Hello,

We build crop-spraying aircraft and sell them through farm dealers, who also train the pilots and do the repairs. They are asking for a folding battery quadcopter that carries 40 litres, for fields too wet or too steep for a tractor. We expect to sell 300 a year.

It has to take the 68.4 V, 30 Ah pack that the dealers already stock. The pack weighs 13.4 kg. Its body is 270 x 104 mm, its head 296 mm wide, and it stands 338 mm tall over the handle. In hover with a full tank the aircraft may draw 12.4 kW. With the pack but no liquid it should weigh no more than 48.4 kg. Full thrust should be at least 1.7 times the take-off weight, so that it can climb out of a gust.

We need 13 L/min of spray. The pilot must be able to change the drop size in flight, and must see how much liquid is left. The filler needs a clear mouth of at least 80 mm. On the ground, nothing but the legs may hang lower than 120 mm, because of stubble.

One person must be able to fold it by hand where it stands, without tools or loose parts, and to change the pack in the same way. Folded, it has to fit on a pick-up bed, within 1.9 m long, 1.0 m wide and 1.1 m high.

It works in its own spray, which may be pesticide or liquid fertiliser, and is hosed down every evening. We want IP57. A dealer should be able to change a motor without soldering.

Please send us a proposal.

The designer's answer:

**What the full tank asks of each rotor**

Adding up the pieces gives about 51.5 kg with the pack, more than the brief allows, so I size everything for 91.5 kg at take-off. Hover then needs 91.5 x 9.81 / 4 = 224 N per rotor. The 1.7 reserve asks for 381 N, and I design for 430 N.

For landing I take twice the weight on two legs: 91.5 x 9.81 x 2 / 2 = 0.9 kN a leg.

**Propellers as large as the arms allow**

Hover power falls as the propeller grows. The motors stand 1701 mm apart across the aircraft and 1374 mm fore and aft. A 52-inch propeller (1320 mm) leaves about 50 mm between neighbouring tips. A 54-inch one would leave 2 mm.

At 52 inches each motor draws about 42 A. With pumps, atomizers and electronics that makes 180 A, or 12.3 kW. A 48-inch propeller would raise the motors' 11.5 kW by 52/48 to 12.5 kW, which leaves nothing for the pumps.

**Direct drive, close to its rating**

Each rotor takes about 2.5 kW at 2040 rpm (214 rad/s), so 11.8 N m. An outrunner of 12 N m rated and 24 N m peak drives it without a gearbox. Full thrust needs about 23 N m. The rated margin is thin. The load falls as the tank empties, but the winding's heat in a full-tank hover on a hot day is still to be tested.

The shaft runs in two 6002 bearings. Its head pushes the thrust into the lower one.

The blades fold on 12 mm steel bushes seated in hub and bar. At full speed a blade pulls 5.6 kN, which is 5600 / (2 x 59 mm²) = 47 MPa of shear. The bolt inside only clamps.

**Arms longer than the legs**

Arms that fold downward are compact, but the beams' middle is 570 mm above the ground, and a front arm reaches 705 mm to its rotor alone. They would strike the ground, so the arms fold sideways.

Two arms on one side would then meet. I lean the front pivots 16 degrees from square to the arm, so those arms swing back and up. The rear pivots lean 5.8 degrees the other way, and those arms swing forward underneath into acetal hooks on the side beams.

The arms are carbon tube, 50 x 46 mm. Full thrust bends a rear one with 430 N x 0.67 m = 288 N m at its socket, or 83 MPa. Aluminium tube of that size would weigh 615 g instead of 353 g.

**A hinge that thrust does not try to open**

Full thrust gives 430 x 0.755 = 325 N m at the rear split. The arm's own 4.6 kg, accelerated with the aircraft, takes back about 60. Roughly 260 N m crosses the 10 mm pivot screw in two shear planes 43.6 mm apart: 6 kN each, or 76 MPa.

The pivot leans only in the plane of arm and thrust, so little moment acts about it. Motor reaction (23 N m) and the rotor's 3-degree tilt for yaw (16) add up to 39 N m at a front arm. An over-centre toggle draws the faces together there with 1.5 kN at 40 mm from the pivot, which holds nearly 60 N m. Its eye bolt is adjustable and takes up wear. A sprung pin drops in only when lever and arm are both home.

**A shallow frame between two plates**

Two box beams of 25 x 60 x 2 mm in 6063-T6 run beside the tank. Plates of 3 mm 7075-T6 above and below join them at each end and hold the arm seats.

At a rear seat the arm's moment is about 285 N m. Over plates 63 mm apart that is 4.5 kN in each. Bolts in clearance holes would have to hold this by friction, so fitted 10 mm sleeves round the bolts take it in shear.

The legs are 35 x 32 mm tube. A hard landing bends a rear one, splayed 16 degrees, with 0.9 kN x sin 16 x 0.48 m = 119 N m, or 94 MPa, without counting the crossbar.

**Keeping the balance as the tank empties**

The tank hangs between the beams with the pack behind it. The liquid sits 45 mm ahead of the rotors' centre (40 kg x 45 mm = 1.8 kg m) and the pack 155 mm behind it (13.4 x 155 = 2.1 kg m), so the two nearly cancel. As the tank empties, the centre of mass moves about 35 mm aft, and the rear rotors take up the difference.

The tank rests only on four weighing modules, which report the litres left.

**Drops set by speed, not by pressure**

With pressure nozzles, drop size and flow change together. Spinning discs separate them, at up to 16,000 rpm. One hangs on a folding rod under each rotor.

Two 8 L/min pumps draw from the tank floor. Each feeds one pair of discs through its own tube of the flow meter. Check valves at the discs stop dripping, as the tank stands higher.

**Processes for 300 a year**

- Hinge halves, arm seats and motor mounts are sawn from extrusions and milled. One section per end serves both hands of root and socket.
- Plates are laser-cut, with the sleeve holes reamed on the mill.
- The tank is rotationally moulded HDPE: hollow, in one piece, with no core.
- The covers are injection-moulded ASA. The front one needs slides for its roof and horns.
- Motors' active parts, carbon tubes, blades, pumps, controllers, sensors and plugs are bought.

**Wiring through folding joints**

A potted power board lies under each cover, fed by its own pair of 16 mm² leads. Motor, signal and atomizer leads run inside the arms and through the hinges, and snake in the tube to give slack for the fold. The spray hoses run outside, where a leak shows. Fuses sit in capped holders above the potting.

**Assembly and repair**

The frame is bolted up first, then legs, pumps and boards. The arms follow, and their leads are plugged in before the avionics tray covers them. Tank, covers and pack come next, and the blades last.

Each motor is built and balanced on the bench. It goes on with two dowels and four screws from below, and its three leads end in plugs inside the speed controller.

**Against the brief**

- 40 litres: about 41.5 L as drawn; moulding scatter could take the spare, so the first tank must be measured. 40 L of liquid fertiliser (about 1.3 kg/L) weigh 52 kg: missed, as hover then takes 11.8 x 103.5 / 91.5 = 13.3 N m, over the rated 12, and about 14.6 kW against 12.4. That needs stronger motors and a higher power limit, or would the buyer accept a 40 kg fill?
- 48.4 kg with pack: missed, about 51.5 kg, 6% over. Shedding 3.1 kg would mean lighter frame, arms and legs than the model below still has, and their strength worked out again; the motors have no torque to spare. Would the buyer take 51.5 kg instead?
- 12.4 kW in hover: on the limit, to be tested.
- Thrust 1.7 times weight: 4 x 430 / 898 = 1.9 by calculation, to be tested.
- 13 L/min: pumps rated 16 L/min together; to be tested through hoses and valves.
- Drop size in flight and litres left: provided, calibration to be tested.
- Filler mouth: met, 91 mm against 80, inside the strainer's rim.
- Ground clearance: met, 142 mm against 120, under the front discs.
- Folding by hand where it stands: met. Every lock is a lever or a sprung pin.
- Folded size: about 1.65 x 0.96 x 0.98 m, to be confirmed on the first aircraft. The rear arms' blades point forward and set the length.
- Pack changed by hand: met, with two sprung bolts.
- The stocked pack: its body fits, with 1 mm a side. Its ribs, plug, bolt holes and 520 A at full thrust are assumed, and must be checked on a real one.
- Motor changed without soldering: met.
- IP57: to be tested. The covers only shed water; protection rests on potted boards and sealed units and plugs. The vented motors still need sealed windings specified.
- Pesticide and fertiliser: not shown. The atomizer cans carry the spray in bare aluminium and must be anodised; the polyurethane hoses must be soak-tested.

One more need is missed: no sensor reports an unlocked arm, so the pilot must look at the latches. Before release each latch needs a sealed switch that answers only to its sprung pin inside the arm's socket, which the model below lacks, and the flight controller must refuse to start the motors unless all four pins are home. The pin ends 0.5 mm short of the eye bolt's slot, so there is no room behind it: the switch's place beside the pin and its lead's way to the flight controller have to be worked out.

There is no wired stop button: the pilot disarms by radio and then switches off at the pack. If that radio fails, the pack's switch lies between turning rotors, so the flight controller must be set to land and stop the motors by itself when the link is lost. This must be tested before release.

design.py (build123d, millimetres) builds the pieces and their assembly, and ends with product, the parts list, where each made piece names the folder of its shop programs. Its other words: bodies: what moves as one, the first standing still; joins: how the copies of a body hold; joints: a tree, each at 0 in the pose drawn; stops: copies that meet at the end of a range; cables: drawn only; order: each copy with the way it comes from, and how far; show: about six seconds of the product at work; carries: the load of its use; yearly: how many are made in a year; spec: the ratings, loads, sizes and flows of such a product; drives: what moves each axis; tools: tool points with their payload; balances: it walks, flies, swims or balances. Part 1 of 5:

FILE: design.py
"""Folding 40-litre crop-spraying quadcopter. The nose points to -y."""

import functools
import itertools
import math
from collections import defaultdict, namedtuple

from build123d import *


X, Y, Z = Vector(1, 0, 0), Vector(0, 1, 0), Vector(0, 0, 1)
SIDES = (1, -1)
FROM_BASE = (Align.CENTER, Align.CENTER, Align.MIN)
PITCH = {3: 0.5, 4: 0.7, 5: 0.8, 6: 1.0, 8: 1.25, 20: 1.5}
CLEAR = {3: 3.4, 4: 4.5, 5: 5.5, 6: 6.6, 8: 9.0}
LEAD_IN = 0.5

# Centre frame. Its heights count from the middle of the beams.
FRAME_Z = 570
BEAM_W, BEAM_H, BEAM_WALL = 25, 60, 2
BEAM_X, BEAM_FRONT, BEAM_REAR = 192.5, -244, 140
BEAM_IN, BEAM_OUT, BEAM_TOP = BEAM_X - BEAM_W / 2, BEAM_X + BEAM_W / 2, BEAM_H / 2
ACCESS_D = 13  # lets a screw or nut in to the far wall
SLEEVE_HOLE, SLEEVE_SHORT = 8.1, 0.2  # a sleeve in the beam takes the pull of each bolt
# Fitted sleeves run through both plates, at the side beams' ends and round the arm seats' bolts, and take the arms' moment in shear.
FITTED_D, FITTED_PLAY = 10, 0.06  # each piece's holes are reamed in one set-up on the mill, within 0.02 of their places
PLATE_T = 3
PLATE_TOP = BEAM_TOP + PLATE_T
CROSS_LENGTH, CROSS_BOLTS = 236, (-104, -64, 64, 104)
LEAD_X, LEAD_HOLE, SOCKET_SCREW_X = 18, 16, 40  # battery leads through the cross beam
LEAD_CLIPS_Y, LEAD_CLIP_STUD, PAIR_X, PAIR_H = (-186, 4, 56), 5, BEAM_IN - 5.5, 5.5  # plus and minus run to the nose side by side
SEAT_LENGTH, SEAT_W, SEAT_SPLIT, SEAT_WAIST = 50, 76, 1, (16, 56, 21)  # waisted between its bolts
SEAT_BOLTS = [(u, w) for u in (-15, 15) for w in (-31, 31)]
SEAT_DOWEL_U, PLATE_REACH, PLATE_HALF, CAP_SIZE = 16, 24, 41, (47, 80)
CAP_H, CAP_SINK = 16, 7
STRAP_T, STRAP_Y, STRAP_W, STRAP_SCREW_H = 2, 109, 56, (-15, 15)
HOOK_Y, HOOK_W, HOOK_FOOT_W, HOOK_FOOT_H, HOOK_T, HOOK_SCREW_H = -160, 24, 52, (-32, 26), 8, (-12, 12)
HOOK_R, HOOK_WALL, HOOK_REACH, HOOK_GUSSET_H = 25.3, 13, 22, 6  # its seat lies along the folded rear arm
BUMPER_AT, BUMPER_D, BUMPER_H, BUMPER_STEM = 14, 9, 5, (5, 8)  # the tube presses a rubber bumper aside on its way in, and is held behind it
GUIDE_X, GUIDE_Y, GUIDE_SIZE, GUIDE_BOLTS = 136, 114, (30, 38), [(20, -11), (20, 11)]
GROOVE_W, GROOVE_DEPTH, GUIDE_PLAY, GUIDE_FLARE, FLARE_ANGLE = 16.4, 8, 0.2, 5, 30  # the flared mouth finds the battery's rib
MODULE_Y, MODULE_SCREW_Y, MODULE_H = (-160, 26), 18, 12

# One end of the frame: where its arms sit, how they and the legs stand, and what lies between the plates.
# The arms are longer than the legs, so they swing sideways and the aircraft folds as it stands: first the front arms, back and up, then
# the rear ones, forward under them into the hooks. Each pivot leans along its arm by the mitre, which sets that rise or drop
End = namedtuple("End", "name way seat azimuth droop head mitre fold reach leg_tilt leg_azimuth leg_flange cross_y beam_bolts board_y radar_y "
                        "horn radar_lead")
FRONT = End("Front", -1, (194, -292), -32, 3, 45, 16, 122, 705, 11, -47, 13, -226, (-232, -200), -292, -412, (144, -314), (0, -424))
REAR = End("Rear", 1, (197, 188), 36.5, 0, 33, -5.8, 132, 755, 16, 62, 17, 235, (92, 126), 300, 335, (147, 278), (0, 347))
MOTOR_ROLL = 3
DECK_WINDOWS = {FRONT: [(32, -330, 50), (36, -378, 30), (120, -362, 36)], REAR: [(32, 286, 50), (120, 282, 40)]}  # they drain and lighten

# Arm hinge: x runs out along the arm from the split between root and socket, and the pivot stands at +y.
TUBE_D, TUBE_WALL, TUBE_START = 50, 2, 18
HINGE_R, HINGE_FLAT, HINGE_BORE, CHEEK_Y, CHEEK_HALF, CHEEK_LOW = 30, 29, 44, 17, 36, 25
RAIL_W, LUG_W, LUG_TOP = 32, 16, 46
PIVOT_Y, PIVOT_D, KNUCKLE_R, KNUCKLE_ROOT, KNUCKLE_RELIEF = 40, 10, 10, 28, (5.5, 17.5, 5.2)
FORK_H, FORK_GAP, FORK_PLAY, PIVOT_BUSH = 59.6, 43.6, 0.2, (12, 12, 16, 1)  # flanged bush: outside, length, flange and its thickness
STOW_R, STOW_HORN_R = 16, 6  # a horn on the front socket ends its fold on the root, where a sprung pin drops into it
TUBE_SEAT_D = TUBE_D + 0.1  # the tubes are ground to 50 +0 / -0.1
SLIT_W, SLIT_START, SOCKET_NOSE_D, CLAMP_Z, CLAMP_LOW = 5, 34, 55, -31.5, -37
Socket = namedtuple("Socket", "length nose clamp_screws tube_screw")  # the tube's screw: its x and its side
SOCKET = {FRONT: Socket(85, 75, (54, 68), (50, -1)), REAR: Socket(85, 62, (43, 55), (42, 1))}
CAGE_X, CAGE_Y, CAGE_CELL, CAGE_PITCH, CAGE_FLOOR = (22, 62), 35, (10, 24), (12.5, 38), 26
CAGE_TOP_CELL, CAGE_TOP_FLOOR = (10, 28), 20  # the top cells are open to the tube
# The latch is a toggle: a lever on the root, and an eye bolt from the lever's knee back to a cross pin, which drops behind two horns on the
# socket. Shut, the knee lies 1.8 past centre. The bolt's two nuts set it to draw the faces together with 1.5 kN, and take up wear.
LATCH_X, LATCH_Z, LATCH_PIN_D, LATCH_LUG_R, KNEE_X, KNEE_D, KNEE_FLATS = -9, 38, 6, 6, 67, 12, (9, 13)
LINK_X, LINK_Z, LINK_D, LINK_LENGTH, LINK_EYE, LINK_SLOT = 12, 38.5, 6, 65, (14, 7), 7.4  # eye bolt DIN 444 LB M6
KNEE_SLEEVE = 8  # sets the inner nut so far off the knee that a spanner reaches it under the open lever
LOCK_X, LOCK_PIN_D, LOCK_STROKE = 38, 5, 4  # a sprung pin locks the lever to the arm, and drops in only when both are home
LINER_BORE, LINER_LENGTH = 38, 12  # keeps the leads off the metal on both sides of the split
LEVER_EYE_R, LEVER_NOSE, LEVER_TOP = 7.5, 83, 49
LEVER_OPEN, LINK_SWING = {FRONT: 75, REAR: 50}, {FRONT: (-0.5, 191), REAR: (-0.5, 26.2)}
LEVER_TAIL, LEVER_LOW = LATCH_X - LEVER_EYE_R, LATCH_Z - LEVER_EYE_R
# The clip on the front right arm: a sprung pin shuts its fork round the strap that lashes the folded aircraft
CLIP_X, CLIP_W, CLIP_R, CLIP_SLIT, PRONG_W, PRONG_ROOT, PRONG_TIP, JAW_GAP = 256, 34, 28, 3, 14, -27, -74, 17
CLIP_PIN_Z, CLIP_STROKE = -52, 20

# Motor end: the origin is where the rotor's axis meets the arm's.
TUBE_END, WINDOW_X, WINDOW_SIZE, WINDOW_R = 26, -119, (34, 30), 6
TRIM_T, TRIM_LIP, ESC_ROOF = 1.2, 1.5, 34  # rubber trim covers the window's cut edge, in a pocket of the controller
MOUNT_BORE, MOUNT_SEAT_D, MOUNT_WING = 47.5, TUBE_D + 0.05, (48, 82, 6)  # the tube stops on a shoulder
MOUNT_HALF, MOUNT_R, MOUNT_TOP, MOUNT_DECK_W, MOUNT_WEB_W = 68, 29, 31, 46, 36
EAR_W, EAR_LOW, EAR_END, EAR_BOSS, MOUNT_BOLTS, MOUNT_BOLT_Z = 32, -46, 60, 7, (-28, 16), -38
MOTOR_SCREW_Y, BEZEL_SCREW_X, MOUNT_SCREW_X = 34.5, 60, -45
MOTOR_SCREWS = [(x, s * MOTOR_SCREW_Y) for x in (-16, 16) for s in SIDES]  # up through the mount's wings: the motor goes on and off whole
MOUNT_DOWELS = [(0, s * MOTOR_SCREW_Y) for s in SIDES]
# The winding's three tails go down a slot under the coils, and along the tube to plugs in the controller
PHASE_X, PHASE_Y, PHASE_SLOT, PHASE_PLUG_X, PHASE_PLUG, PHASE_PIN = 47.5, (-8.3, 0, 8.3), (27, 10), -108.5, (8, 12), (5.5, 10)
ESC_X, ESC_W, ESC_TOP, ESC_SCREWS = (-143, -95), 74, 64, [(x, y) for x in (-131, -107) for y in (-30.5, 30.5)]
STATOR_SCREWS = [(x, y) for x in (-26, 26) for y in (-19, 19)]
CARRIER_FLANGE, PEDESTAL_R, STATOR_SEAT_D, STATOR_D, STATOR_Z, STATOR_WEB, STATOR_SLOTS = 36, 42, 44, 122, (45, 67), 4, 36
YOKE_R, COIL_END = 37, 4
SHAFT_D, BEARING_D, BEARING_W, BEARING_Z = 15, 32, 9, (36, 60)  # bearing 6002
BOND_GAP, BEARING_FLOAT = 0.024, 0.1  # the outer rings are bonded, so that they hold when hot; the upper one finds its own height
BELL_BORE, BELL_PRESS, SPACER_D, SHAFT_WASHER = 14, 0.04, (19, 28), (8.4, 23, 4)
BELL_D, BELL_LOW, BELL_ROOF, BELL_RIM, BELL_TOP, BELL_BOSS = 136, 37.5, 73, 77, 80, (26, 86)
MAGNET_D, VENTS, VENT_R, VENT_D = 131, 24, 62, 4
HUB_T, HUB_SCREWS, POST_D = 10, [(x, y) for x in (-16, 16) for y in (-21, 21)], 26
POST_FOOT_D, POST_FOOT_H = 34, 7  # round the shaft's screw
BLADE_PIVOT, BLADE_ROOT_D, BLADE_ROOT_T, BUSH_D, BLADE_WASHER, BAR_T = 45, 36, 13, 12, 2.5, 6
WAVE_ROOM = 2  # a wave washer, 1.2 thick and 3 high when free, sets the friction of each blade
BLADE_GAP = BLADE_ROOT_T + 2 * BLADE_WASHER + WAVE_ROOM
BUSH_SPIGOT, BUSH_PLAY = 3, 0.05  # the bush stands in bored seats of hub and bar, and takes the blade's 5.6 kN; the bolt only clamps
BUSH_LENGTH = BLADE_GAP + 2 * BUSH_SPIGOT
BLADE_BOLT, BLADE_BOLT_THREAD, HEAD_SLOT = 50, 22, (13.3, 3)  # ISO 4014 M8; its head lies in a slot under the hub, which keeps it from turning
BLADE_FOLD, BLADE_KINK = 110, 2
# radius, leading edge, trailing edge, height of the chord's middle, pitch angle, thickness
# All four propellers are alike at 52 inch, the longest that leave 50 between neighbouring tips
# The edges run straight from the root to a kink at the widest chord, and straight again to a square tip.
BLADE_ROWS = [(72, 14, -14, 0, 0, 12), (112, 27, -31, -1, 12, 12), (156, 39, -50, -2, 19, 11), (215, 41, -50, 0, 19, 10), (290, 38, -44, 5, 16, 8),
              (380, 34, -36, 10, 13, 6), (480, 29, -28, 13, 11, 5), (570, 24, -21, 11, 9, 4), (630, 21, -17, 7, 8, 3), (660, 17, -18, 3, 8, 2)]
BEZEL_FACE, LENS_SEAT_D, LENS_D, LENS_LENGTH, LAMP_SCREW_R, LAMP_BOARD_D = 14, 52, 57, 17, 18, 46

# Drop rod and atomizer
ROD_PIVOT_Z, ROD_FOLD, CHEEK_T, ROD_WASHER, DISC_SPRING_T = -68, 87, 3, 3, 0.7
ROD_D, ROD_WALL, ROD_TOP, ROD_END, ROD_SCREW_Z = 20, 2, -108, -298, -146
SLEEVE_D, COLLAR_D, COLLAR_Z, FLANGE_D = 30, 38, (-134, -162), 60  # the flange is cut to two ears, and the stay bears on the outer one
ROD_STOP_OUT, ROD_STOP_D, FLANGE_T, GRIP_X, GRIP_PAD = 42, 8, 5, -57, (10, 1.8, 4, 3)  # a rubber pad in each prong grips the folded rod
STAY_X, STAY_Y, STAY_LEAN, STAY_D, STAY_TIP_D = 52, 9, 14, 9, 6
CAN_D, CAN_TOP, CAN_FLOOR, CAN_LOW, CAN_THREAD = 47, -308, -340, -356, 42
BARB_Z, FEED_R, SHROUD_SCREW_Y = -346, 11, 13
CAP_LEAD_D, ROD_SLOT_Z, ROD_SLOT = 6, -252, (16, 5)  # the lead leaves on the axis that the cap turns about, and then by a slot in the rod
O_RING, O_RING_SEAT = (3, 1.5), (5.4, 2)  # round the screws that enter the motor's room
SHROUD_D, SHROUD_LOW, DISC_D, DISC_Z, DISC_VANES, SPINDLE_D = 95, -378, 90, -382, 12, 6

# Landing gear
LEG_D, LEG_WALL, LEG_LENGTH, LEG_SOCKET_D, LEG_GRIP, LEG_BOLT, LEG_PLAY = 35, 1.5, 500, 44, 42, 22, 0.1
LEG_FLANGE_X, LEG_FLANGE_W, LEG_FLANGE_R, LEG_CORE_D = (-27, 22), 82, 7, 31  # the arm seat's four bolts screw into this flange
FOOT_RISE = 4
COLLAR_OD, COLLAR_H, COLLAR_PIVOT, TONGUE_T = 43, 32, 32, 5
COLLAR_REACH, COLLAR_EAR, COLLAR_SLIT = COLLAR_PIVOT + 8, 6, 3  # the shoe's tongue lies outside both ears, so the slit is free to close
BAR_D, BAR_WALL, BAR_PIVOT_X, BAR_START, BAR_MIDDLE, BAR_OFFSET, BAR_BEND, BAR_R = 20, 1.5, 196, 21, 62, 14, 16, 60
SHOE_X, SHOE_W, SHOE_BOLTS, SHOE_WINDOW_Y = (14, 62), 26, (33, 51), 6
SHOE_WINDOW = [(12, 0, 2.7), (57, -8, 2.7), (57, 8, 2.7)]

# Tank, pumps and battery
TANK_WALL, TANK_BLEND, TANK_SEAT, TANK_FLOOR, TANK_REAR, TANK_NOSE = 3, 4, 50, -320, 74, -196
NECK_AT, NECK_TILT, NECK_D, NECK_OPENING = (126, -27, 219), 14, 118, 94
NECK_PITCH, NECK_TURNS, NECK_THREAD_Z = 6, 1.5, -18  # right-handed neck thread 122 x 6
THREAD_H, THREAD_CREST, THREAD_FLANK, THREAD_PLAY = 2, 2, 15, 0.5
OUTLET_Y, OUTLET_HOLE, OUTLET_D, OUTLET_SCREW_X = -100, 25, 20, 30  # in the floor
TANK_CORNER, TANK_HALF, TANK_ROUND = ((165, -8), (108, 72)), 189, 36
LUG_X, LUG_H = TANK_HALF + 4, 28  # the lugs stand out by less than the tank shrinks, and so leave the mould
BOSS_X, BOSS_D, BOSS_FLANGE, BOSS_LENGTH, BOSS_SCREW_Y = 178, 14, (18, 2), 12, 14  # threaded bosses under the lugs
PAD_T, PAD_HALF, PAD_BOLT_X, PAD_HOLE, PAD_WASHER, PAD_SINK = 6, 24, 205, 10, (5.3, 15, 2), (10.5, 3)  # the wide hole takes up the tank's scatter
FILLER_D, FILLER_H, FILLER_WALL, FILLER_RIBS, FILLER_RELIEF, GASKET_T, FILLER_RISE = 128, 25, 3, 8, 9, 2, 1.7
GUARD_T, GUARD_Y, GUARD_W, GUARD_TOP, GUARD_LOW, GUARD_DEPTH, HANGER_W = 1.5, -262, 244, -112, -298, 66, 96
GUARD_BOLT_X, GUARD_STAY_X, STAY_T = 32, 50, 3
PUMP_X, PUMP_H, PUMP_D, PUMP_SCREWS = 72, -180, 52, (-30, 30)
METER_H, METER_SCREW_X = -84, 24
BATTERY_W, BATTERY_Y, BATTERY_LOW, BATTERY_TOP = 270, (88, 192), -216, 92
BATTERY_HEAD, BATTERY_TAPER = 13, (5, 16)  # the head stands out so far; the foot and the ribs narrow by 5 in 16
BOLT_H, BOLT_D, BOLT_STROKE, BOLT_CASE = PLATE_TOP + 10, 8, 6, (23, 34, 16)  # a sprung bolt on each guide holds the battery down

# Covers and electronics
COVER_T, COVER_LOW, COVER_NOTCH, COVER_DRAFT, COVER_SCREW_H, COVER_BLEND = 2, -43, 41, 3, 10, 4
FRONT_NOTCH_Y, FRONT_COVER_END, REAR_NOTCH_Y = -346, -249, 256
FRONT_FACET, REAR_FACET = ((152, -415), (171, -372)), ((172, 338), (100, 372))  # the faces that the cover screws go through
NOSE_Y, NOSE_HALF, CHIN_H, CHIN_LEAN, LAMP_SLOT, LAMP_H = -458, 88, -8, 26, (64, 9), 22
RECESS_H, RECESS_DEPTH, RECESS_ROUND = -19, 3, 3  # the sunk panel in the chin
Horn = namedtuple("Horn", "width lean radius top")
HORN = {FRONT: Horn(46, 7, 15, 105), REAR: Horn(41, 4, 11, 86)}
NOSE_ROUND, NOSE_BLEND, CHIN_ROUND, RIM_LEAN = 13, 7, 12, 3.5  # the rim rises to the rear, so that the mould shuts on a slope
HUMP_ROUND, HUMP_ROOF = 34, [(-452, 45, 0.42), (-405, 63, 0.3), (-365, 74, 0.19), (-320, 82, 0.08)]  # its roof: y, height and rise
BRACKET_T, BRACKET_W, BRACKET_FOOT = 3, 18, 24
BOARD_SIZE, BOARD_T, BOARD_RISE, BOARD_HOLES = (140, 72), 2.4, 8, [(x, y) for x in (-64, 64) for y in (-30, 30)]
POT_SIZE, POT_WALL, POT_FLANGE, POT_LOW, POT_TOP = (143, 75), 1.5, 2.5, -5, 10  # each board is potted
POT_SCREWS = [(x, y) for x in (-78, 78) for y in (-24, 24)]
TERMINALS, TERMINAL_SIZE, TERMINAL_PINS, TERMINAL_PITCH, TERMINAL_HOLE = {"plus": (-LEAD_X, 8), "minus": (LEAD_X, 8)}, 16, 6, 2.54, 1.5  # press-fit, M8
MOTOR_PLUG, MOTOR_PIN_X, MOTOR_PIN_PITCH, MOTOR_PIN_HOLE = (50, -2), 54, 11, 4.5
SMALL_PLUGS, SMALL_PLUG_Y, SMALL_PINS, PIN_HOLE = (-40, -20, 0, 20, 40), -26, [(2.5, 1.5), (-2.5, 1.5)], 1.85
FUSE_Y, FUSE_PINS, FUSE_HOLDER = -12.5, [(0, 2.5), (0, -2.5)], (12.5, 38)  # one to each outlet; their caps stand clear of potting and tray
BUS_PLUG, BUS_PLUG_SIZE = (51, 24), (9, 18)  # brings the bus to the board; it carries no supply, and fits no outlet
TRAY_Y, TRAY_SIZE, TRAY_RISE, TRAY_T, TRAY_POSTS = -362, (190, 102), 50, 2, [(x, y) for x in (-88, 88) for y in (-42, 22)]
RADAR_SCREW_X, TERRAIN_AT, TERRAIN_LEAD, RADAR_HOLE_D, GROMMET_AT, GROMMET_D = 26, (82, 328), (96, 346), 8, (100, -270), 18


# ---------------------------------------------------------------- shared features

Drilling = namedtuple("Drilling", "at along d depth how", defaults=["drill"])  # how: drill, flat, bore, ream, tap, tap through
Flange = namedtuple("Flange", "start end angle length holes", defaults=[()])  # on an edge of a sheet's base; holes: (along the edge, from the bend, d)
Sheet = namedtuple("Sheet", "thickness outline holes flanges corner taps reams", defaults=[(), (), 0, (), ()])


def sin(angle):
    return math.sin(math.radians(angle))


def cos(angle):
    return math.cos(math.radians(angle))


def both_sides(half):
    """An outline from its half at +x."""
    return [*half, *((-c[0], *c[1:]) for c in reversed(half) if c[0])]


def drill(holes):
    tools = []
    for hole in holes:
        mouth = Plane(origin=hole.at, z_dir=hole.along)
        tools.append(Solid.make_cylinder(hole.d / 2, hole.depth, mouth))
        if hole.how == "tap":
            tools.append(Solid.make_cylinder((hole.d - PITCH[hole.d]) / 2, hole.depth + 2 * PITCH[hole.d], mouth))
    if tools:
        add(tools, mode=Mode.SUBTRACT)


def block(x, y, z, mode=Mode.ADD):
    """A box between two values on each axis."""
    with Locations((min(x), min(y), min(z))):
        Box(abs(x[1] - x[0]), abs(y[1] - y[0]), abs(z[1] - z[0]), align=Align.MIN, mode=mode)


def peg(at, along, d, length, mode=Mode.ADD):
    with Locations(Plane(origin=at, z_dir=along)):
        Cylinder(d / 2, length, align=FROM_BASE, mode=mode)


def round_corner(before, corner, after, radius):
    """Start, middle and end of the arc that rounds a corner."""
    back, on = (before - corner).normalized(), (after - corner).normalized()
    half = back.get_angle(on) / 2
    reach = radius * cos(half) / sin(half)
    return corner + back * reach, corner + (back + on).normalized() * (radius / sin(half) - radius), corner + on * reach


def outline(corners, plane=Plane.XY):
    """A sketch through corners (a, b) or (a, b, radius)."""
    points = [Vector(c[0], c[1]) for c in corners]
    turns = [round_corner(points[k - 1], p, points[(k + 1) % len(points)], c[2]) if len(c) == 3 else (p,) for k,
             (p, c) in enumerate(zip(points, corners))]
    edges = []
    for turn, following in zip(turns, turns[1:] + turns[:1]):
        if len(turn) == 3:
            edges.append(Edge.make_three_point_arc(*turn))
        if (following[0] - turn[-1]).length > 1e-6:
            edges.append(Edge.make_line(turn[-1], following[0]))
    return plane * Face(Wire(edges))


def spin(profile, mode=Mode.ADD):
    """Revolves (radius, z) corners about z."""
    revolve(outline(profile, Plane.XZ), Axis.Z, mode=mode)


def across(corners, half, mode=Mode.ADD):
    """Extrudes (x, z) corners to both sides of y = 0."""
    extrude(outline(corners, Plane.XZ), half, both=True, mode=mode)


def lengthwise(section, start, end, mode=Mode.ADD):
    """Extrudes a (y, z) section along x."""
    extrude(Plane.YZ.offset(start) * section, end - start, dir=X, mode=mode)


def ring(bore, outside, low, high):
    return [(bore / 2, low), (outside / 2, low), (outside / 2, high), (bore / 2, high)]


def flange_face(sheet, flange):
    """The plane where a flange's flat begins, on the inside of its bend: x along the edge, y away from the bend, z into the metal."""
    start, along = Vector(*flange.start), (Vector(*flange.end) - Vector(*flange.start)).normalized()
    out, up, turn = along.cross(Z), math.copysign(1, flange.angle) * Z, abs(flange.angle)
    centre = start + Z * sheet.thickness / 2 + up * 1.5 * sheet.thickness
    radial, onward = out * sin(turn) - up * cos(turn), out * cos(turn) + up * sin(turn)
    return centre, centre + radial * sheet.thickness, along, onward, radial


def sheet_base(sheet):
    return outline([(*c, sheet.corner) if sheet.corner and len(c) == 2 else c for c in sheet.outline])


def fold(sheet):
    """A sheet's base with its holes and flanges; the inside radius is one thickness."""
    t = sheet.thickness
    extrude(sheet_base(sheet), t, dir=Z)
    drill(Drilling((x, y, 0), Z, d, t) for x, y, d in (*sheet.holes, *sheet.taps, *sheet.reams))
    for flange in sheet.flanges:
        centre, root, along, onward, radial = flange_face(sheet, flange)
        start, end = Vector(*flange.start), Vector(*flange.end)
        edge = Face(Wire.make_polygon([start, end, end + Z * t, start + Z * t]))
        revolve(edge, Axis(centre, along * -math.copysign(1, flange.angle)), abs(flange.angle))
        extrude(Face(Wire.make_polygon([root, root + end - start, root + end - start + radial * t, root + radial * t])), flange.length, dir=onward)
        drill(Drilling(root + along * a + onward * b, radial, d, t) for a, b, d in flange.holes)


def wall_plane(a, b, height, lean):
    """Point and outward normal of a wall that stands on the line a to b and leans in."""
    out = (Vector(*b) - Vector(*a)).cross(Z).normalized()
    return Vector(*a, height), out * cos(lean) + Z * sin(lean)


def slope(point, rise_x=0.0, rise_y=0.0, up=1):
    """Point and outward normal of a roof, or with up = -1 of a floor."""
    return Vector(point), Vector(-rise_x, -rise_y, 1).normalized() * up


def faceted(half, height, lean, roofs, radius, inset=0.0):
    """A body with flat facets and rounded edges, the same on both sides of x = 0. half: its plan at that height, front to rear."""
    plan = both_sides(half)
    planes = [wall_plane(a, b, height, lean) for a, b in zip(plan, plan[1:] + plan[:1])] + roofs
    planes += [(Vector(-p.X, p.Y, p.Z), Vector(-n.X, n.Y, n.Z)) for p, n in roofs if abs(n.X) > 1e-6]
    core = Solid.make_box(1200, 1200, 1200, Plane((-600, -600, -600)))
    for point, normal in planes:
        core = core.split(Plane(origin=point - normal * radius, z_dir=normal), keep=Keep.BOTTOM)
    return core.offset_3d(None, radius - inset, kind=Kind.ARC)


def turned(profile, holes=()):
    with BuildPart() as piece:
        spin(profile)
        drill(holes)
    return piece.part


def folded(sheet):
    with BuildPart() as piece:
        fold(sheet)
    return piece.part


# ---------------------------------------------------------------- where things stand

BODY = Pos(0, 0, FRAME_Z)


def point(place, x=0.0, y=0.0, z=0.0):
    return (place * Pos(x, y, z)).position


def heading(place, way):
    return point(place, *way) - place.position


def facing(at, z_dir, x_dir=None):
    return Location(Plane(origin=at, z_dir=z_dir, x_dir=x_dir))


def seat_place(end, side=1):
    return Pos(side * end.seat[0], end.seat[1]) * Rot(0, 0, end.azimuth if side > 0 else 180 - end.azimuth)


def seat_point(end, u, w):
    """A point of the plan, u out along the arm at +x and w to its left."""
    return tuple(point(seat_place(end), u, w))[:2]


def hand(end, side):
    """1 where the propeller turns clockwise from above, else -1."""
    return -end.way * side


def hinge_out(end):
    return SEAT_LENGTH / 2 + end.head


def hinge_place(end, side):
    return BODY * seat_place(end, side) * Rot(0, end.droop, 0) * Pos(hinge_out(end), 0, 0)


def mitre(end):
    """From the hinge to its split: z runs up the pivot."""
    return Rot(0, end.mitre, 0)


def pivot_place(end, side):
    """The arm folds toward the side of its hand."""
    return hinge_place(end, side) * mitre(end) * Pos(0, hand(end, side) * PIVOT_Y, 0)


def folded_place(end, side):
    pivot = pivot_place(end, side)
    return pivot * Rot(0, 0, hand(end, side) * end.fold) * pivot.inverse() * hinge_place(end, side)


def latch_seat(end, way=1):
    """From the hinge to its latch: on top of a front arm, and opposite the pivot on a rear one."""
    return Pos(round(LATCH_Z * sin(end.mitre) / cos(end.mitre)), 0, 0) if end is FRONT else Rot(way * 90, 0, 0)


def tube_place(end, side):
    return hinge_place(end, side) * Rot(-MOTOR_ROLL * hand(end, side), 0, 0)


def motor_place(end, side):
    return tube_place(end, side) * Pos(end.reach, 0, 0)


def leg_place(end, side=1):
    """The origin lies under the deck, z runs up the leg and x points the way it leans."""
    return Pos(side * end.seat[0], end.seat[1], -PLATE_TOP) * Rot(0, 0, end.leg_azimuth if side > 0 else 180 - end.leg_azimuth) * Rot(0,
            -end.leg_tilt, 0)


def leg_lean(end, side=1):
    """From the deck under the arm seat to the leg socket, whose z runs up the leg."""
    turn = side * (end.leg_azimuth - end.azimuth)
    return Rot(0, 0, turn) * Rot(0, -end.leg_tilt, 0) * Rot(0, 0, -turn)


def leg_seat(end):
    """How far down its socket the leg begins, so that all four feet meet the floor."""
    return (FRAME_Z - PLATE_TOP - LEG_D / 2) / cos(end.leg_tilt) - FOOT_RISE - LEG_LENGTH


def collar_place(end, side=1):
    """On the leg, x toward the crossbar; the collar at -x is the same piece turned over."""
    leg = leg_place(end, side)
    up = heading(leg, Z)
    inward = (-side * X + up * up.X * side).normalized()
    down = (leg.position.X + inward.X * COLLAR_PIVOT - side * BAR_PIVOT_X) / up.X
    return facing(leg.position - up * down, up * side * end.way, inward)


def shoe_place(end, side=1):
    collar = collar_place(end, side)
    return facing(point(collar, COLLAR_PIVOT), (-side * X).cross(heading(collar, Y)), -side * X)


BAR_AT = shoe_place(FRONT).position
NECK = Pos(NECK_AT) * Rot(0, NECK_TILT, 0)


# ---------------------------------------------------------------- centre frame

SIDE_BEAM_HOLES = [
    *(Drilling((0, y, BEAM_TOP), -Z, FITTED_D, BEAM_H, "ream") for y in (*FRONT.beam_bolts, *REAR.beam_bolts)),
    *(Drilling((0, y + s * MODULE_SCREW_Y, BEAM_TOP), -Z, SLEEVE_HOLE, BEAM_H) for y in MODULE_Y for s in SIDES),
    *(Drilling((-BEAM_W / 2, y, 0), X, LEAD_CLIP_STUD, BEAM_WALL) for y in LEAD_CLIPS_Y),
    *(hole for y, heights, d in ((HOOK_Y, HOOK_SCREW_H, 5), (STRAP_Y, STRAP_SCREW_H, 4)) for h in heights
      for hole in (Drilling((BEAM_W / 2, y, h), -X, CLEAR[d], BEAM_WALL), Drilling((-BEAM_W / 2, y, h), X, ACCESS_D, BEAM_WALL)))]
CROSS_BEAM_HOLES = [
    *(Drilling((x, 0, BEAM_TOP), -Z, SLEEVE_HOLE, BEAM_H) for x in CROSS_BOLTS),
    *(Drilling((s * x, BEAM_W / 2, 0), -Y, d, depth) for s in SIDES for x, d,
      depth in ((LEAD_X, LEAD_HOLE, BEAM_W), (SOCKET_SCREW_X, CLEAR[5], BEAM_W), (SOCKET_SCREW_X, ACCESS_D, BEAM_WALL)))]


def make_side_beam():
    with BuildPart() as beam:
        with BuildSketch(Plane.XZ.offset(-BEAM_FRONT)):
            Rectangle(BEAM_W, BEAM_H)
            Rectangle(BEAM_W - 2 * BEAM_WALL, BEAM_H - 2 * BEAM_WALL, mode=Mode.SUBTRACT)
        extrude(amount=BEAM_REAR - BEAM_FRONT, dir=Y)
        drill(SIDE_BEAM_HOLES)
    return beam.part


def make_cross_beam():
    with BuildPart() as beam:
        with BuildSketch(Plane.YZ):
            Rectangle(BEAM_W, BEAM_H)
            Rectangle(BEAM_W - 2 * BEAM_WALL, BEAM_H - 2 * BEAM_WALL, mode=Mode.SUBTRACT)
        extrude(amount=CROSS_LENGTH / 2, both=True)
        drill(CROSS_BEAM_HOLES)
    return beam.part


FITTED_LENGTH, FITTED_R = 2 * PLATE_TOP - SLEEVE_SHORT, (FITTED_D - FITTED_PLAY) / 2
FITTED_SLEEVE = [(3.1, 0), (FITTED_R - LEAD_IN, 0), (FITTED_R, LEAD_IN), (FITTED_R, FITTED_LENGTH - LEAD_IN), (FITTED_R - LEAD_IN, FITTED_LENGTH),
                 (3.1, FITTED_LENGTH)]


def make_fitted_sleeve():
    return turned(FITTED_SLEEVE)


def mirrored(holes):
    return [(s * x, y, d) for x, y, d in holes for s in SIDES]


def frame_holes(end):
    """The plain bolts that pass through both plates of an end."""
    guide = [(GUIDE_X + x, GUIDE_Y + y, CLEAR[5]) for x, y in GUIDE_BOLTS if end is REAR]
    return [*mirrored(guide), *((x, end.cross_y, CLEAR[5]) for x in CROSS_BOLTS)]


def board_place(end):
    return Pos(0, end.board_y, -BEAM_TOP + BOARD_RISE) * Rot(0, 0, 90 + 90 * end.way)


def cover_screw(end, side=1):
    """On the outside of the cover, z out of it and x level."""
    a, b = FRONT_FACET if end is FRONT else REAR_FACET
    _, normal = wall_plane(a, b, COVER_LOW, COVER_DRAFT)
    upward = (Z - normal * normal.Z).normalized()
    at = (Vector(*a, COVER_LOW) + Vector(*b, COVER_LOW)) / 2 + upward * (COVER_SCREW_H - COVER_LOW) / upward.Z
    normal = Vector(side * normal.X, normal.Y, normal.Z)
    return facing((side * at.X, at.Y, at.Z), normal, Z.cross(normal))


BRACKET_RISE = (COVER_SCREW_H - COVER_T * sin(COVER_DRAFT) + BEAM_TOP - 2 * BRACKET_T * (1 + sin(COVER_DRAFT))) / cos(COVER_DRAFT)
BRACKET_HOLES = (9, 19)
COVER_BRACKET = Sheet(BRACKET_T, [(-BRACKET_W / 2, 0), (BRACKET_W / 2, 0), (BRACKET_W / 2, BRACKET_FOOT, 3), (-BRACKET_W / 2, BRACKET_FOOT, 3)],
                      [(0, y, CLEAR[3]) for y in BRACKET_HOLES],
                      [Flange((-BRACKET_W / 2, 0), (BRACKET_W / 2, 0), 90 + COVER_DRAFT, 52, [(BRACKET_W / 2, BRACKET_RISE, 5.4)])])


def bracket_place(end, side=1):
    screw = cover_screw(end, side)
    upright = facing((0, 0, 0), Z, heading(screw, X))
    _, root, along, onward, radial = flange_face(COVER_BRACKET, COVER_BRACKET.flanges[0])
    hole = root + along * BRACKET_W / 2 + onward * BRACKET_RISE + radial * (BRACKET_T + COVER_T)
    return Pos(screw.position - point(upright, *hole)) * upright


def deck_holes(end):
    return [*frame_holes(end), *mirrored([(RADAR_SCREW_X, end.radar_y, CLEAR[4]), *DECK_WINDOWS[end]]), (*end.radar_lead, RADAR_HOLE_D)]


def deck_taps(end):
    return [*mirrored([(*tuple(point(bracket_place(end), 0, y))[:2], 3) for y in BRACKET_HOLES]), *((x, end.board_y + y, 3) for x, y in POT_SCREWS)]


def seat_edge(end):
    """A plate's edge at an arm seat: round the sleeves, and back between them for the root's head."""
    half = [(PLATE_HALF, PLATE_REACH), (26, PLATE_REACH), (22, PLATE_REACH - 1.5)]
    return [seat_point(end, u, -w) for w, u in both_sides(half)]


# Both edges stand 8 or more off the tank, so that the modules alone carry it, and as far off the battery as its guides flare.
FRONT_INNER_EDGE = [*seat_edge(FRONT), (BEAM_OUT, -247), (BEAM_OUT, -188), (146, -188), (122, -211)]
BAY_X, BAY_Y, NOTCH_HALF = GUIDE_X + GUIDE_FLARE, BATTERY_Y[1] + 1 + GUIDE_FLARE, 14
REAR_INNER_EDGE = [(54, 221), (54, BAY_Y), (124, BAY_Y), (BAY_X, 181),
                   *((BAY_X + x, GUIDE_Y + s * NOTCH_HALF, 1) for x, s in ((0, 1), (GROOVE_DEPTH, 1), (GROOVE_DEPTH, -1), (0, -1))), (BAY_X, 80),
                   (BEAM_OUT - 2, 80), (BEAM_OUT - 2, 140), *seat_edge(REAR)]
GUARD_FLANGE_Y = GUARD_Y - 16


def plate(end, half, holes, taps=()):
    fitted = [*((BEAM_X, y) for y in end.beam_bolts), *(seat_point(end, *at) for at in SEAT_BOLTS)]
    return Sheet(PLATE_T, both_sides(half), holes, corner=3, taps=taps, reams=mirrored([(*at, FITTED_D) for at in fitted]))


FRONT_DECK = plate(FRONT, [(78, -435), (146, -402), (164, -360), *FRONT_INNER_EDGE],
                   [*deck_holes(FRONT), *mirrored([(GUARD_BOLT_X, GUARD_FLANGE_Y, CLEAR[4]), (*GROMMET_AT, GROMMET_D)]),
                    *((x, TRAY_Y + y, CLEAR[4]) for x, y in TRAY_POSTS)], deck_taps(FRONT))
REAR_DECK = plate(REAR, [*REAR_INNER_EDGE, (183, 250), (187, 292), (165, 332), (97, 363)],
                  [*deck_holes(REAR), *((TERRAIN_AT[0] + s * RADAR_SCREW_X, TERRAIN_AT[1], CLEAR[4]) for s in SIDES), (*TERRAIN_LEAD, RADAR_HOLE_D)],
                  deck_taps(REAR))
FRONT_BRIDGE = plate(FRONT, [(108, -248), (130, -268), (132, -326), (160, -330), *FRONT_INNER_EDGE],
                     [*frame_holes(FRONT), *mirrored([(*FRONT.horn, CLEAR[6])])])
REAR_BRIDGE = plate(REAR, [*REAR_INNER_EDGE, (168, 258), (160, 292), (134, 292), (116, 256)],
                    [*frame_holes(REAR), *mirrored([(*REAR.horn, CLEAR[6])])])
TRAY = Sheet(TRAY_T, both_sides([(TRAY_SIZE[0] / 2, -TRAY_SIZE[1] / 2), (TRAY_SIZE[0] / 2, TRAY_SIZE[1] / 2)]),
             [(x, y, CLEAR[4]) for x, y in TRAY_POSTS], corner=6)
STRAP_TOP = BEAM_W - STRAP_T - 1
BEAM_STRAP = Sheet(STRAP_T, [(0, -STRAP_W / 2), (0, STRAP_W / 2), (-STRAP_TOP, STRAP_W / 2, 4), (-STRAP_TOP, -STRAP_W / 2, 4)],
                   [(STRAP_T - BEAM_W / 2, y - STRAP_Y, CLEAR[6]) for y in REAR.beam_bolts],
                   [Flange((0, -STRAP_W / 2), (0, STRAP_W / 2), -90, 62, [(STRAP_W / 2, PLATE_TOP - STRAP_T - h, CLEAR[4]) for h in STRAP_SCREW_H])])


def make_front_deck():
    return folded(FRONT_DECK)


def make_rear_deck():
    return folded(REAR_DECK)


def make_front_bridge():
    return folded(FRONT_BRIDGE)


def make_rear_bridge():
    return folded(REAR_BRIDGE)


def make_avionics_tray():
    return folded(TRAY)


def make_beam_strap():
    return folded(BEAM_STRAP)


def make_cover_bracket():
    return folded(COVER_BRACKET)


def seat_section():
    """Half of the clamp round a hinge root, with stock under it for the face that sets the droop."""
    with BuildSketch() as section:
        with Locations((0, -SEAT_SPLIT / 2)):
            Rectangle(SEAT_W, BEAM_TOP + 2, align=(Align.CENTER, Align.MAX))
        Circle(TUBE_D / 2, mode=Mode.SUBTRACT)
    return section.sketch


def seat_base(end):
    """The seat's flat face, z into the metal."""
    return Rot(0, -end.droop, 0) * Pos(0, 0, -BEAM_TOP)


def seat_holes(end):
    base = seat_base(end)
    up = heading(base, Z)
    return [*(Drilling(point(base, u, w), up, FITTED_D, BEAM_TOP + 2, "ream") for u, w in SEAT_BOLTS),
            Drilling((SEAT_DOWEL_U, 0, -BEAM_TOP - 2), Z, 5, 9, "ream")]


def arm_seat(end):
    with BuildPart() as seat:
        lengthwise(seat_section(), -SEAT_LENGTH / 2, SEAT_LENGTH / 2)
        split(bisect_by=Plane(seat_base(end)), keep=Keep.TOP)
        with BuildSketch(Plane(seat_base(end))):
            with GridLocations(1, SEAT_W, 1, 2):
                RectangleRounded(SEAT_WAIST[0], SEAT_W - SEAT_WAIST[1], 6.2)
        extrude(amount=SEAT_WAIST[2], mode=Mode.SUBTRACT)
        drill(seat_holes(end))
    return seat.part


def make_front_seat():
    return arm_seat(FRONT)


def make_rear_seat():
    return arm_seat(REAR)


CORNER_CAP_HOLES = [h for u, w in SEAT_BOLTS for h in (Drilling((u, w, CAP_H), -Z, CLEAR[6], CAP_H),
                                                       Drilling((u, w, CAP_H), -Z, 11, CAP_SINK, "flat"))]
CORNER_CAP_BEVEL = 2


def make_corner_cap():
    with BuildPart() as cap:
        with BuildSketch():
            RectangleRounded(*CAP_SIZE, 8)
        extrude(amount=CAP_H)
        chamfer(cap.edges().group_by(Axis.Z)[-1], CORNER_CAP_BEVEL)
        with BuildSketch():
            RectangleRounded(CAP_SIZE[0] - 9, 44, 6)
        extrude(amount=CAP_H - 4, mode=Mode.SUBTRACT)
        drill(CORNER_CAP_HOLES)
    return cap.part


HOOK_PLACE = BODY * Pos(BEAM_OUT, HOOK_Y)

def hook_seat(side=1):
    """The folded rear arm where it crosses the hook: y runs along the tube, and x out of the mouth."""
    arm = HOOK_PLACE.inverse() * folded_place(REAR, 1)
    along = -heading(arm, X)
    at = arm.position - along * (arm.position.Y / along.Y)
    along, at = (Vector(v.X, side * v.Y, v.Z) for v in (along, at))
    up = (-side * along).cross(X).normalized()
    return facing(at, up * math.copysign(1, up.Z), (side * along).cross(up * math.copysign(1, up.Z)))


def bumper_place(side=1):
    return hook_seat(side) * Pos(BUMPER_AT, 0, -HOOK_R)


def hook_holes(side):
    return [*(Drilling((0, 0, h), X, 5, 14, "tap") for h in HOOK_SCREW_H),
            Drilling(point(bumper_place(side), z=-HOOK_WALL - 1), heading(bumper_place(side), Z), BUMPER_STEM[0], HOOK_WALL + 1)]


def hook_blank():
    """A broad foot on the beam, and a gusset from it out over the C."""
    x, _, h = (round(v) for v in hook_seat().position)
    r, tip, (low, top) = round(HOOK_R) + HOOK_WALL, x + HOOK_REACH, HOOK_FOOT_H
    with BuildPart() as hook:
        across([(0, top), (HOOK_T + 6, top, 8), (HOOK_T + 16, HOOK_GUSSET_H, 12), (tip, h + r - 3, 4), (tip, h - r + 3, 4), (x - r - 4, h - r + 3, r),
                (x - r - 8, low, 12), (0, low)], HOOK_W / 2)
        lengthwise(outline(both_sides([(HOOK_FOOT_W / 2, low, 6), (HOOK_FOOT_W / 2, top, 8)])), 0, HOOK_T)
    return hook.part


def side_hook(side):
    mouth = [(-HOOK_R, -HOOK_R, HOOK_R - 0.01), (3 * HOOK_REACH, -HOOK_R), (3 * HOOK_REACH, HOOK_R + 7), (0, HOOK_R + 0.5), (-HOOK_R, HOOK_R, HOOK_R - 0.5)]
    with BuildPart() as hook:
        add(hook_blank())
        extrude(hook_seat(side) * outline(mouth, Plane.XZ), HOOK_W, both=True, mode=Mode.SUBTRACT)
        drill(hook_holes(side))
    return hook.part


def make_side_hook():
    return side_hook(1)


def make_right_side_hook():
    return side_hook(-1)


GUIDE_HOLES = [Drilling((x, y, BEAM_TOP), -Z, CLEAR[5], BEAM_H) for x, y in GUIDE_BOLTS]


FLARE_DEPTH = GUIDE_FLARE * cos(FLARE_ANGLE) / sin(FLARE_ANGLE)


def make_battery_guide():
    with BuildPart() as guide:
        across([(0, -BEAM_TOP), (GUIDE_SIZE[0], -BEAM_TOP), (GUIDE_SIZE[0], BEAM_TOP), (GUIDE_FLARE, BEAM_TOP), (0, BEAM_TOP - FLARE_DEPTH)],
               GUIDE_SIZE[1] / 2)
        block((0, GROOVE_DEPTH), (-GROOVE_W / 2, GROOVE_W / 2), (-BEAM_TOP, BEAM_TOP), Mode.SUBTRACT)
        for z, flare in ((BEAM_TOP - FLARE_DEPTH, 0), (BEAM_TOP, GUIDE_FLARE)):
            with BuildSketch(Plane.XY.offset(z)):
                RectangleRounded(2 * (GROOVE_DEPTH + flare), GROOVE_W + 2 * flare, 1 + flare)
        loft(mode=Mode.SUBTRACT)
        drill(GUIDE_HOLES)
    return guide.part


# ---------------------------------------------------------------- landing gear

def leg_socket_holes(end, side):
    deck = leg_lean(end, side).inverse()
    down = heading(deck, -Z)
    return [*(Drilling(point(deck, u, w), down, 6, (point(deck, u, w).Z + end.leg_flange) / -down.Z + 1, "tap through") for u, w in SEAT_BOLTS),
            Drilling((0, LEG_SOCKET_D / 2, -leg_seat(end) - LEG_BOLT), -Y, CLEAR[5], LEG_SOCKET_D)]


LEG_SOCKET_BEVEL, LEG_SOCKET_OVER = 2, 14


def leg_socket_blank(end):
    """Before its top is cut to the lean of the leg."""
    r, bore, seat = LEG_SOCKET_D / 2, LEG_D / 2 + LEG_PLAY, -leg_seat(end)
    mouth = seat - LEG_GRIP
    with BuildPart() as socket:
        with BuildSketch(Plane.XY.offset(-end.leg_flange)):
            with Locations((sum(LEG_FLANGE_X) / 2, 0)):
                RectangleRounded(LEG_FLANGE_X[1] - LEG_FLANGE_X[0], LEG_FLANGE_W, LEG_FLANGE_R)
            Circle(LEG_CORE_D / 2, mode=Mode.SUBTRACT)
        extrude(amount=end.leg_flange + LEG_SOCKET_OVER)
        spin([(LEG_CORE_D / 2, -end.leg_flange), (LEG_CORE_D / 2, seat), (bore, seat), (bore, mouth + LEAD_IN), (bore + LEAD_IN, mouth),
              (r - LEG_SOCKET_BEVEL, mouth), (r, mouth + LEG_SOCKET_BEVEL), (r, -end.leg_flange)])
    return socket.part


def leg_socket(end, side):
    with BuildPart() as socket:
        add(leg_socket_blank(end))
        split(bisect_by=Plane(leg_lean(end, side).inverse()), keep=Keep.BOTTOM)
        drill(leg_socket_holes(end, side))
    return socket.part


def make_front_leg_socket():
    return leg_socket(FRONT, 1)


def make_front_right_leg_socket():
    return leg_socket(FRONT, -1)


def make_rear_leg_socket():
    return leg_socket(REAR, 1)


def make_rear_right_leg_socket():
    return leg_socket(REAR, -1)


LEG_HOLES = [Drilling((0, LEG_D / 2, -LEG_BOLT), -Y, CLEAR[5], LEG_D)]


def make_leg():
    return turned(ring(LEG_D - 2 * LEG_WALL, LEG_D, -LEG_LENGTH, 0), LEG_HOLES)


FOOT_PLUG = 22


def make_foot():
    r, plug = LEG_D / 2, LEG_D / 2 - LEG_WALL + 0.5
    with BuildPart() as foot:
        spin([(0, -FOOT_RISE - r), (r, -FOOT_RISE - r, r - 0.01), (r, 0), (plug, 0), (plug, FOOT_PLUG - 2), (plug - 1, FOOT_PLUG),
              (plug - 4.5, FOOT_PLUG), (plug - 5, -FOOT_RISE - r + 8, 9), (0, -FOOT_RISE - r + 8)])
    return foot.part


EARS_Y = (-TONGUE_T / 2, -TONGUE_T / 2 - 2 * COLLAR_EAR - COLLAR_SLIT)
COLLAR_BORE, COLLAR_SLIT_Y = LEG_D + LEG_PLAY, sum(EARS_Y) / 2


def collar_section(bore=COLLAR_BORE):
    with BuildSketch() as section:
        Circle(COLLAR_OD / 2)
        with Locations((0, COLLAR_SLIT_Y)):
            Rectangle(COLLAR_REACH, EARS_Y[0] - EARS_Y[1], align=(Align.MIN, Align.CENTER))
        Circle(bore / 2, mode=Mode.SUBTRACT)
    return section.sketch


COLLAR_HOLES = [Drilling((COLLAR_PIVOT, EARS_Y[0], 0), -Y, CLEAR[5], EARS_Y[0] - EARS_Y[1])]


def make_leg_collar():
    with BuildPart() as collar:
        extrude(collar_section(), COLLAR_H / 2, both=True)
        block((0, COLLAR_REACH), (COLLAR_SLIT_Y - COLLAR_SLIT / 2, COLLAR_SLIT_Y + COLLAR_SLIT / 2), (-COLLAR_H, COLLAR_H), Mode.SUBTRACT)
        drill(COLLAR_HOLES)
    return collar.part


SHOE_HOLES = [Drilling((0, TONGUE_T / 2, 0), -Y, CLEAR[5], TONGUE_T), Drilling((SHOE_X[1], 0, 0), -X, 20.2, SHOE_X[1] - BAR_START + 1, "flat"),
              *(Drilling((x, 0, SHOE_W / 2), -Z, CLEAR[4], SHOE_W) for x in SHOE_BOLTS)]


def make_bar_shoe():
    half = SHOE_W / 2
    with BuildPart() as shoe:
        across([(-9, -9, 8), (4, -9), (SHOE_X[0] + 8, -half), (SHOE_X[1], -half), (SHOE_X[1], half), (SHOE_X[0] + 8, half), (4, 9), (-9, 9, 8)], half)
        for s in SIDES:
            block((-9, SHOE_X[0]), (s * TONGUE_T / 2, s * half), (-half, half), Mode.SUBTRACT)
            extrude(outline(SHOE_WINDOW, Plane.XZ.offset(-s * SHOE_WINDOW_Y)), half, dir=s * Y, mode=Mode.SUBTRACT)
        drill(SHOE_HOLES)
    return shoe.part


BAR_HALF, BAR_KINK = BAR_PIVOT_X - BAR_START, BAR_MIDDLE + BAR_OFFSET * cos(BAR_BEND) / sin(BAR_BEND)
BAR_BOLT_WAY = heading(shoe_place(FRONT), Z)
CROSSBAR_HOLES = [*(Drilling(Vector(s * (BAR_PIVOT_X - x), 0, 0) + BAR_BOLT_WAY * BAR_D / 2, -BAR_BOLT_WAY, CLEAR[4], BAR_D) for x in SHOE_BOLTS
                    for s in SIDES),
                  *(Drilling((s * (GUARD_STAY_X - 20), -BAR_OFFSET, BAR_D / 2), -Z, 6.1, BAR_D) for s in SIDES)]


def make_crossbar():
    with BuildPart() as bar:
        with BuildLine():
            FilletPolyline(*both_sides([(-BAR_HALF, 0), (-BAR_KINK, 0), (-BAR_MIDDLE, -BAR_OFFSET)]), radius=BAR_R)
        with BuildSketch(Plane.YZ.offset(-BAR_HALF)):
            Circle(BAR_D / 2)
            Circle(BAR_D / 2 - BAR_WALL, mode=Mode.SUBTRACT)
        sweep()
        drill(CROSSBAR_HOLES)
    return bar.part


def stud_profile(d, length):
    """A round bar with a bevelled tip, and an M6 stud under its shoulder at z = 0."""
    return [(0, -9), (2.3, -9), (3, -8.3), (3, -2), (2.3, -2), (2.3, 0), (d / 2, 0), (d / 2, length - 1.5), (STAY_TIP_D / 2, length), (0, length)]


def stud_holes(d, length):
    """For the tommy bar that tightens it, at the tip, where nothing bends it."""
    return [Drilling((0, d / 2, length - 4.5), -Y, 3, d)]


# ---------------------------------------------------------------- tank and pump guard

def creases(body):
    """The edges where faces meet at an angle."""
    faces = defaultdict(list)
    for face in body.faces():
        for edge in face.edges():
            faces[edge].append(face)
    return [edge for edge, pair in faces.items() if len(pair) == 2 and pair[0].normal_at(edge @ 0.5).get_angle(pair[1].normal_at(edge @ 0.5)) > 2]


@functools.cache
def tank_body(inset):
    """The tank as if it were solid, or with inset the room in it."""
    lower = faceted([(112, TANK_NOSE), (165, -148), *TANK_CORNER], 0, 0,
                    [slope((0, 0, 100)), slope((0, 0, TANK_FLOOR), up=-1), slope((165, 0, -262), 0.9, up=-1),
                     slope((0, TANK_REAR, -270), 0, 0.8, up=-1)], 12, inset)
    dome = faceted([(100, -243), (TANK_HALF, -118), (TANK_HALF, 38), (166, TANK_REAR + 2)], TANK_SEAT, 1,
                   [slope((0, 0, 0), up=-1), slope((0, -40, 199), 0, -0.05), slope((0, -110, 196), 0, 0.16), slope((110, 0, 194), -0.2),
                    slope((188, 0, 158), -0.9), slope((0, -242, 128), 0, 0.9), slope((0, TANK_REAR, 168), 0, -0.7)], TANK_ROUND, inset)
    trough = faceted([(26, -300), (14, -30)], 186, -62, [slope((0, -100, 186), 0, 0.04, up=-1), slope((0, 0, 290))], 40, -inset)
    with BuildPart() as shoulder:
        add(dome)
        split(bisect_by=Plane.XY.offset(TANK_SEAT + 3 + inset), keep=Keep.TOP)
        fillet(shoulder.faces().sort_by(Axis.Z)[0].edges(), 12 - inset)
        add(trough, mode=Mode.SUBTRACT)
        fillet(creases(shoulder.part), 14 - inset)
    ends = [slope((0, 0, TANK_SEAT), up=-1), slope((LUG_X, 0, TANK_SEAT + LUG_H), -0.25)]
    lugs = [faceted(plan, TANK_SEAT, 0, ends, 6, inset) for plan in ([(LUG_X - 8, -189), (LUG_X, -181), (LUG_X, -112), (130, -80)],
                                                                     [(130, -26), (LUG_X, 0), (LUG_X, 54), (130, 60)])]
    neck, foot, step = NECK_D / 2 - inset, NECK_D / 2 + 9 - inset, inset * math.tan(math.pi / 8)
    filler = NECK * turned([(0, -77), (foot, -77), (foot, -35 - step, 8 - inset), (neck, -26 - step), (neck, -inset, 6 - inset), (0, -inset)])
    with BuildPart() as tank:
        add(shoulder.part)
        for bodies in (lugs, lower, filler):
            add(bodies)
            fillet([edge for edge in creases(tank.part) if edge.length < 2 * NECK_D or bodies is not filler], TANK_BLEND + inset)
    return tank.part


def neck_thread(low, turns, play=0):
    """The ridge on the neck, or with play the groove for it; it starts at +x and this height."""
    crest, root = NECK_D / 2 + THREAD_H + play, NECK_D / 2 - 0.5
    tip = (THREAD_CREST + play) / 2
    foot = tip + (crest - root) * sin(THREAD_FLANK) / cos(THREAD_FLANK)
    section = outline([(root, low - foot), (crest, low - tip), (crest, low + tip), (root, low + foot)], Plane.XZ)
    return Solid.sweep(section, Wire([Edge.make_helix(NECK_PITCH, turns * NECK_PITCH, NECK_D / 2, (0, 0, low))]), is_frenet=True)


TANK_HOLES = [Drilling((0, OUTLET_Y, TANK_FLOOR), Z, OUTLET_HOLE, TANK_WALL + 1),
              *(Drilling((s * OUTLET_SCREW_X, OUTLET_Y, TANK_FLOOR), Z, BOSS_D, TANK_WALL + 1) for s in SIDES),
              Drilling(NECK.position, heading(NECK, -Z), NECK_OPENING, TANK_WALL + 1),
              *(Drilling((side * BOSS_X, y + s * BOSS_SCREW_Y, TANK_SEAT), Z, BOSS_D, TANK_WALL + 1)
                for side in SIDES for y in MODULE_Y for s in SIDES)]


def make_tank():
    with BuildPart() as tank:
        add([tank_body(0), NECK * neck_thread(NECK_THREAD_Z, NECK_TURNS)])
        add(tank_body(TANK_WALL), mode=Mode.SUBTRACT)
        drill(TANK_HOLES)
    return tank.part


PAD_REACH = PAD_BOLT_X - BOSS_X
PAD_OUTLINE = [(-9, -PAD_HALF, 3), (16, -PAD_HALF, 8), (PAD_REACH + 12, -13, 8), (PAD_REACH + 12, 13, 8), (16, PAD_HALF, 8), (-9, PAD_HALF, 3)]
PAD_HOLES = [Drilling((PAD_REACH, 0, 0), Z, PAD_HOLE, PAD_T),
             *(Drilling((0, s * BOSS_SCREW_Y, 0), Z, *size) for s in SIDES for size in ((CLEAR[5], PAD_T), (*PAD_SINK, "flat")))]


def make_tank_pad():
    with BuildPart() as pad:
        extrude(outline(PAD_OUTLINE), PAD_T, dir=Z)
        drill(PAD_HOLES)
    return pad.part


FILLER_VENT_D, FILLER_RIM_R, FILLER_BOW = 10, 50, (76, 46)


def ridge(r):
    return [(r + 1, FILLER_WALL), (r + 0.6, FILLER_WALL + 3), (r - 0.6, FILLER_WALL + 3), (r - 1, FILLER_WALL)]


def filler_outside():
    """The filler cap as if it were solid; z = 0 is the face that presses the gasket."""
    r, low = FILLER_D / 2, FILLER_WALL - FILLER_H
    with BuildPart() as cap:
        spin([(0, low), (r + 0.3, low), (r - 0.2, FILLER_WALL, 3), (0, FILLER_WALL)])
        spin(ridge(FILLER_RIM_R))
        for s in SIDES:  # two bowed ribs across the top, for the fingers
            bow = Pos(s * FILLER_BOW[0], 0) * turned(ridge(FILLER_BOW[1]))
            add(bow & Pos(0, 0, FILLER_WALL) * Solid.make_cylinder(FILLER_RIM_R, FILLER_WALL + 1))
        for k in range(FILLER_RIBS):
            top = FILLER_WALL + 4 * (k % 2)
            with BuildPart(mode=Mode.PRIVATE) as rib:
                across([(r - 12, 0), (r - 1, 0), (r - 1, low), (r + 3, low), (r + 2.4, top, 2), (r - 11.5, top)], 2)
                lengthwise(outline(both_sides([(1.6, low), (1.2, FILLER_WALL + 4)])), 0, FILLER_D, Mode.INTERSECT)
            add(Rot(0, 0, 360 * k / FILLER_RIBS) * rib.part)
    return cap.part


FILLER_BORE, FILLER_GROOVE = NECK_D + 2 * THREAD_PLAY, NECK_D + 2 * (THREAD_H + THREAD_PLAY)
FILLER_RELIEF_D = FILLER_GROOVE + 0.4


def filler_blank():
    """As moulded, with stock in the bore."""
    with BuildPart() as cap:
        add(filler_outside())
        spin([(0, 0), (NECK_D / 2 - 0.2, 0), (NECK_D / 2 + 0.05, -FILLER_H), (0, -FILLER_H)], Mode.SUBTRACT)
        peg((0, 0, 0), Z, FILLER_VENT_D, FILLER_WALL, Mode.SUBTRACT)
    return cap.part


def make_filler_cap():
    with BuildPart() as cap:
        add(filler_blank())
        peg((0, 0, 0), -Z, FILLER_BORE, FILLER_H, Mode.SUBTRACT)
        spin([(0, -GASKET_T), (FILLER_RELIEF_D / 2, -GASKET_T), (FILLER_RELIEF_D / 2, -FILLER_RELIEF),
              (NECK_D / 2, -FILLER_RELIEF - (FILLER_RELIEF_D - NECK_D) / 2), (0, -FILLER_RELIEF - (FILLER_RELIEF_D - NECK_D) / 2)], Mode.SUBTRACT)
        low = FILLER_WALL - FILLER_H
        spin([(0, low), (FILLER_RELIEF_D / 2, low), (NECK_D / 2, low + (FILLER_RELIEF_D - NECK_D) / 2), (0, low + (FILLER_RELIEF_D - NECK_D) / 2)],
             Mode.SUBTRACT)
        for turn in range(-1, 2):
            add(neck_thread(NECK_THREAD_Z - FILLER_RISE + turn * NECK_PITCH, 1, THREAD_PLAY), mode=Mode.SUBTRACT)
    return cap.part


GASKET_D = (NECK_OPENING + 7, FILLER_BORE + 1)


def make_cap_gasket():
    return turned(ring(*GASKET_D, 0, GASKET_T))


GUARD_PLACE = facing((0, GUARD_Y, 0), Y, -X)
GUARD_SILL = BAR_AT.Z + BAR_D / 2 + STAY_T + 2 * GUARD_T
GUARD_HALF, SILL_HALF = GUARD_W / 2, GUARD_STAY_X + 14
GUARD_EAVES, GUARD_SKIRT = -PLATE_TOP - 2 * GUARD_T, GUARD_LOW + 14
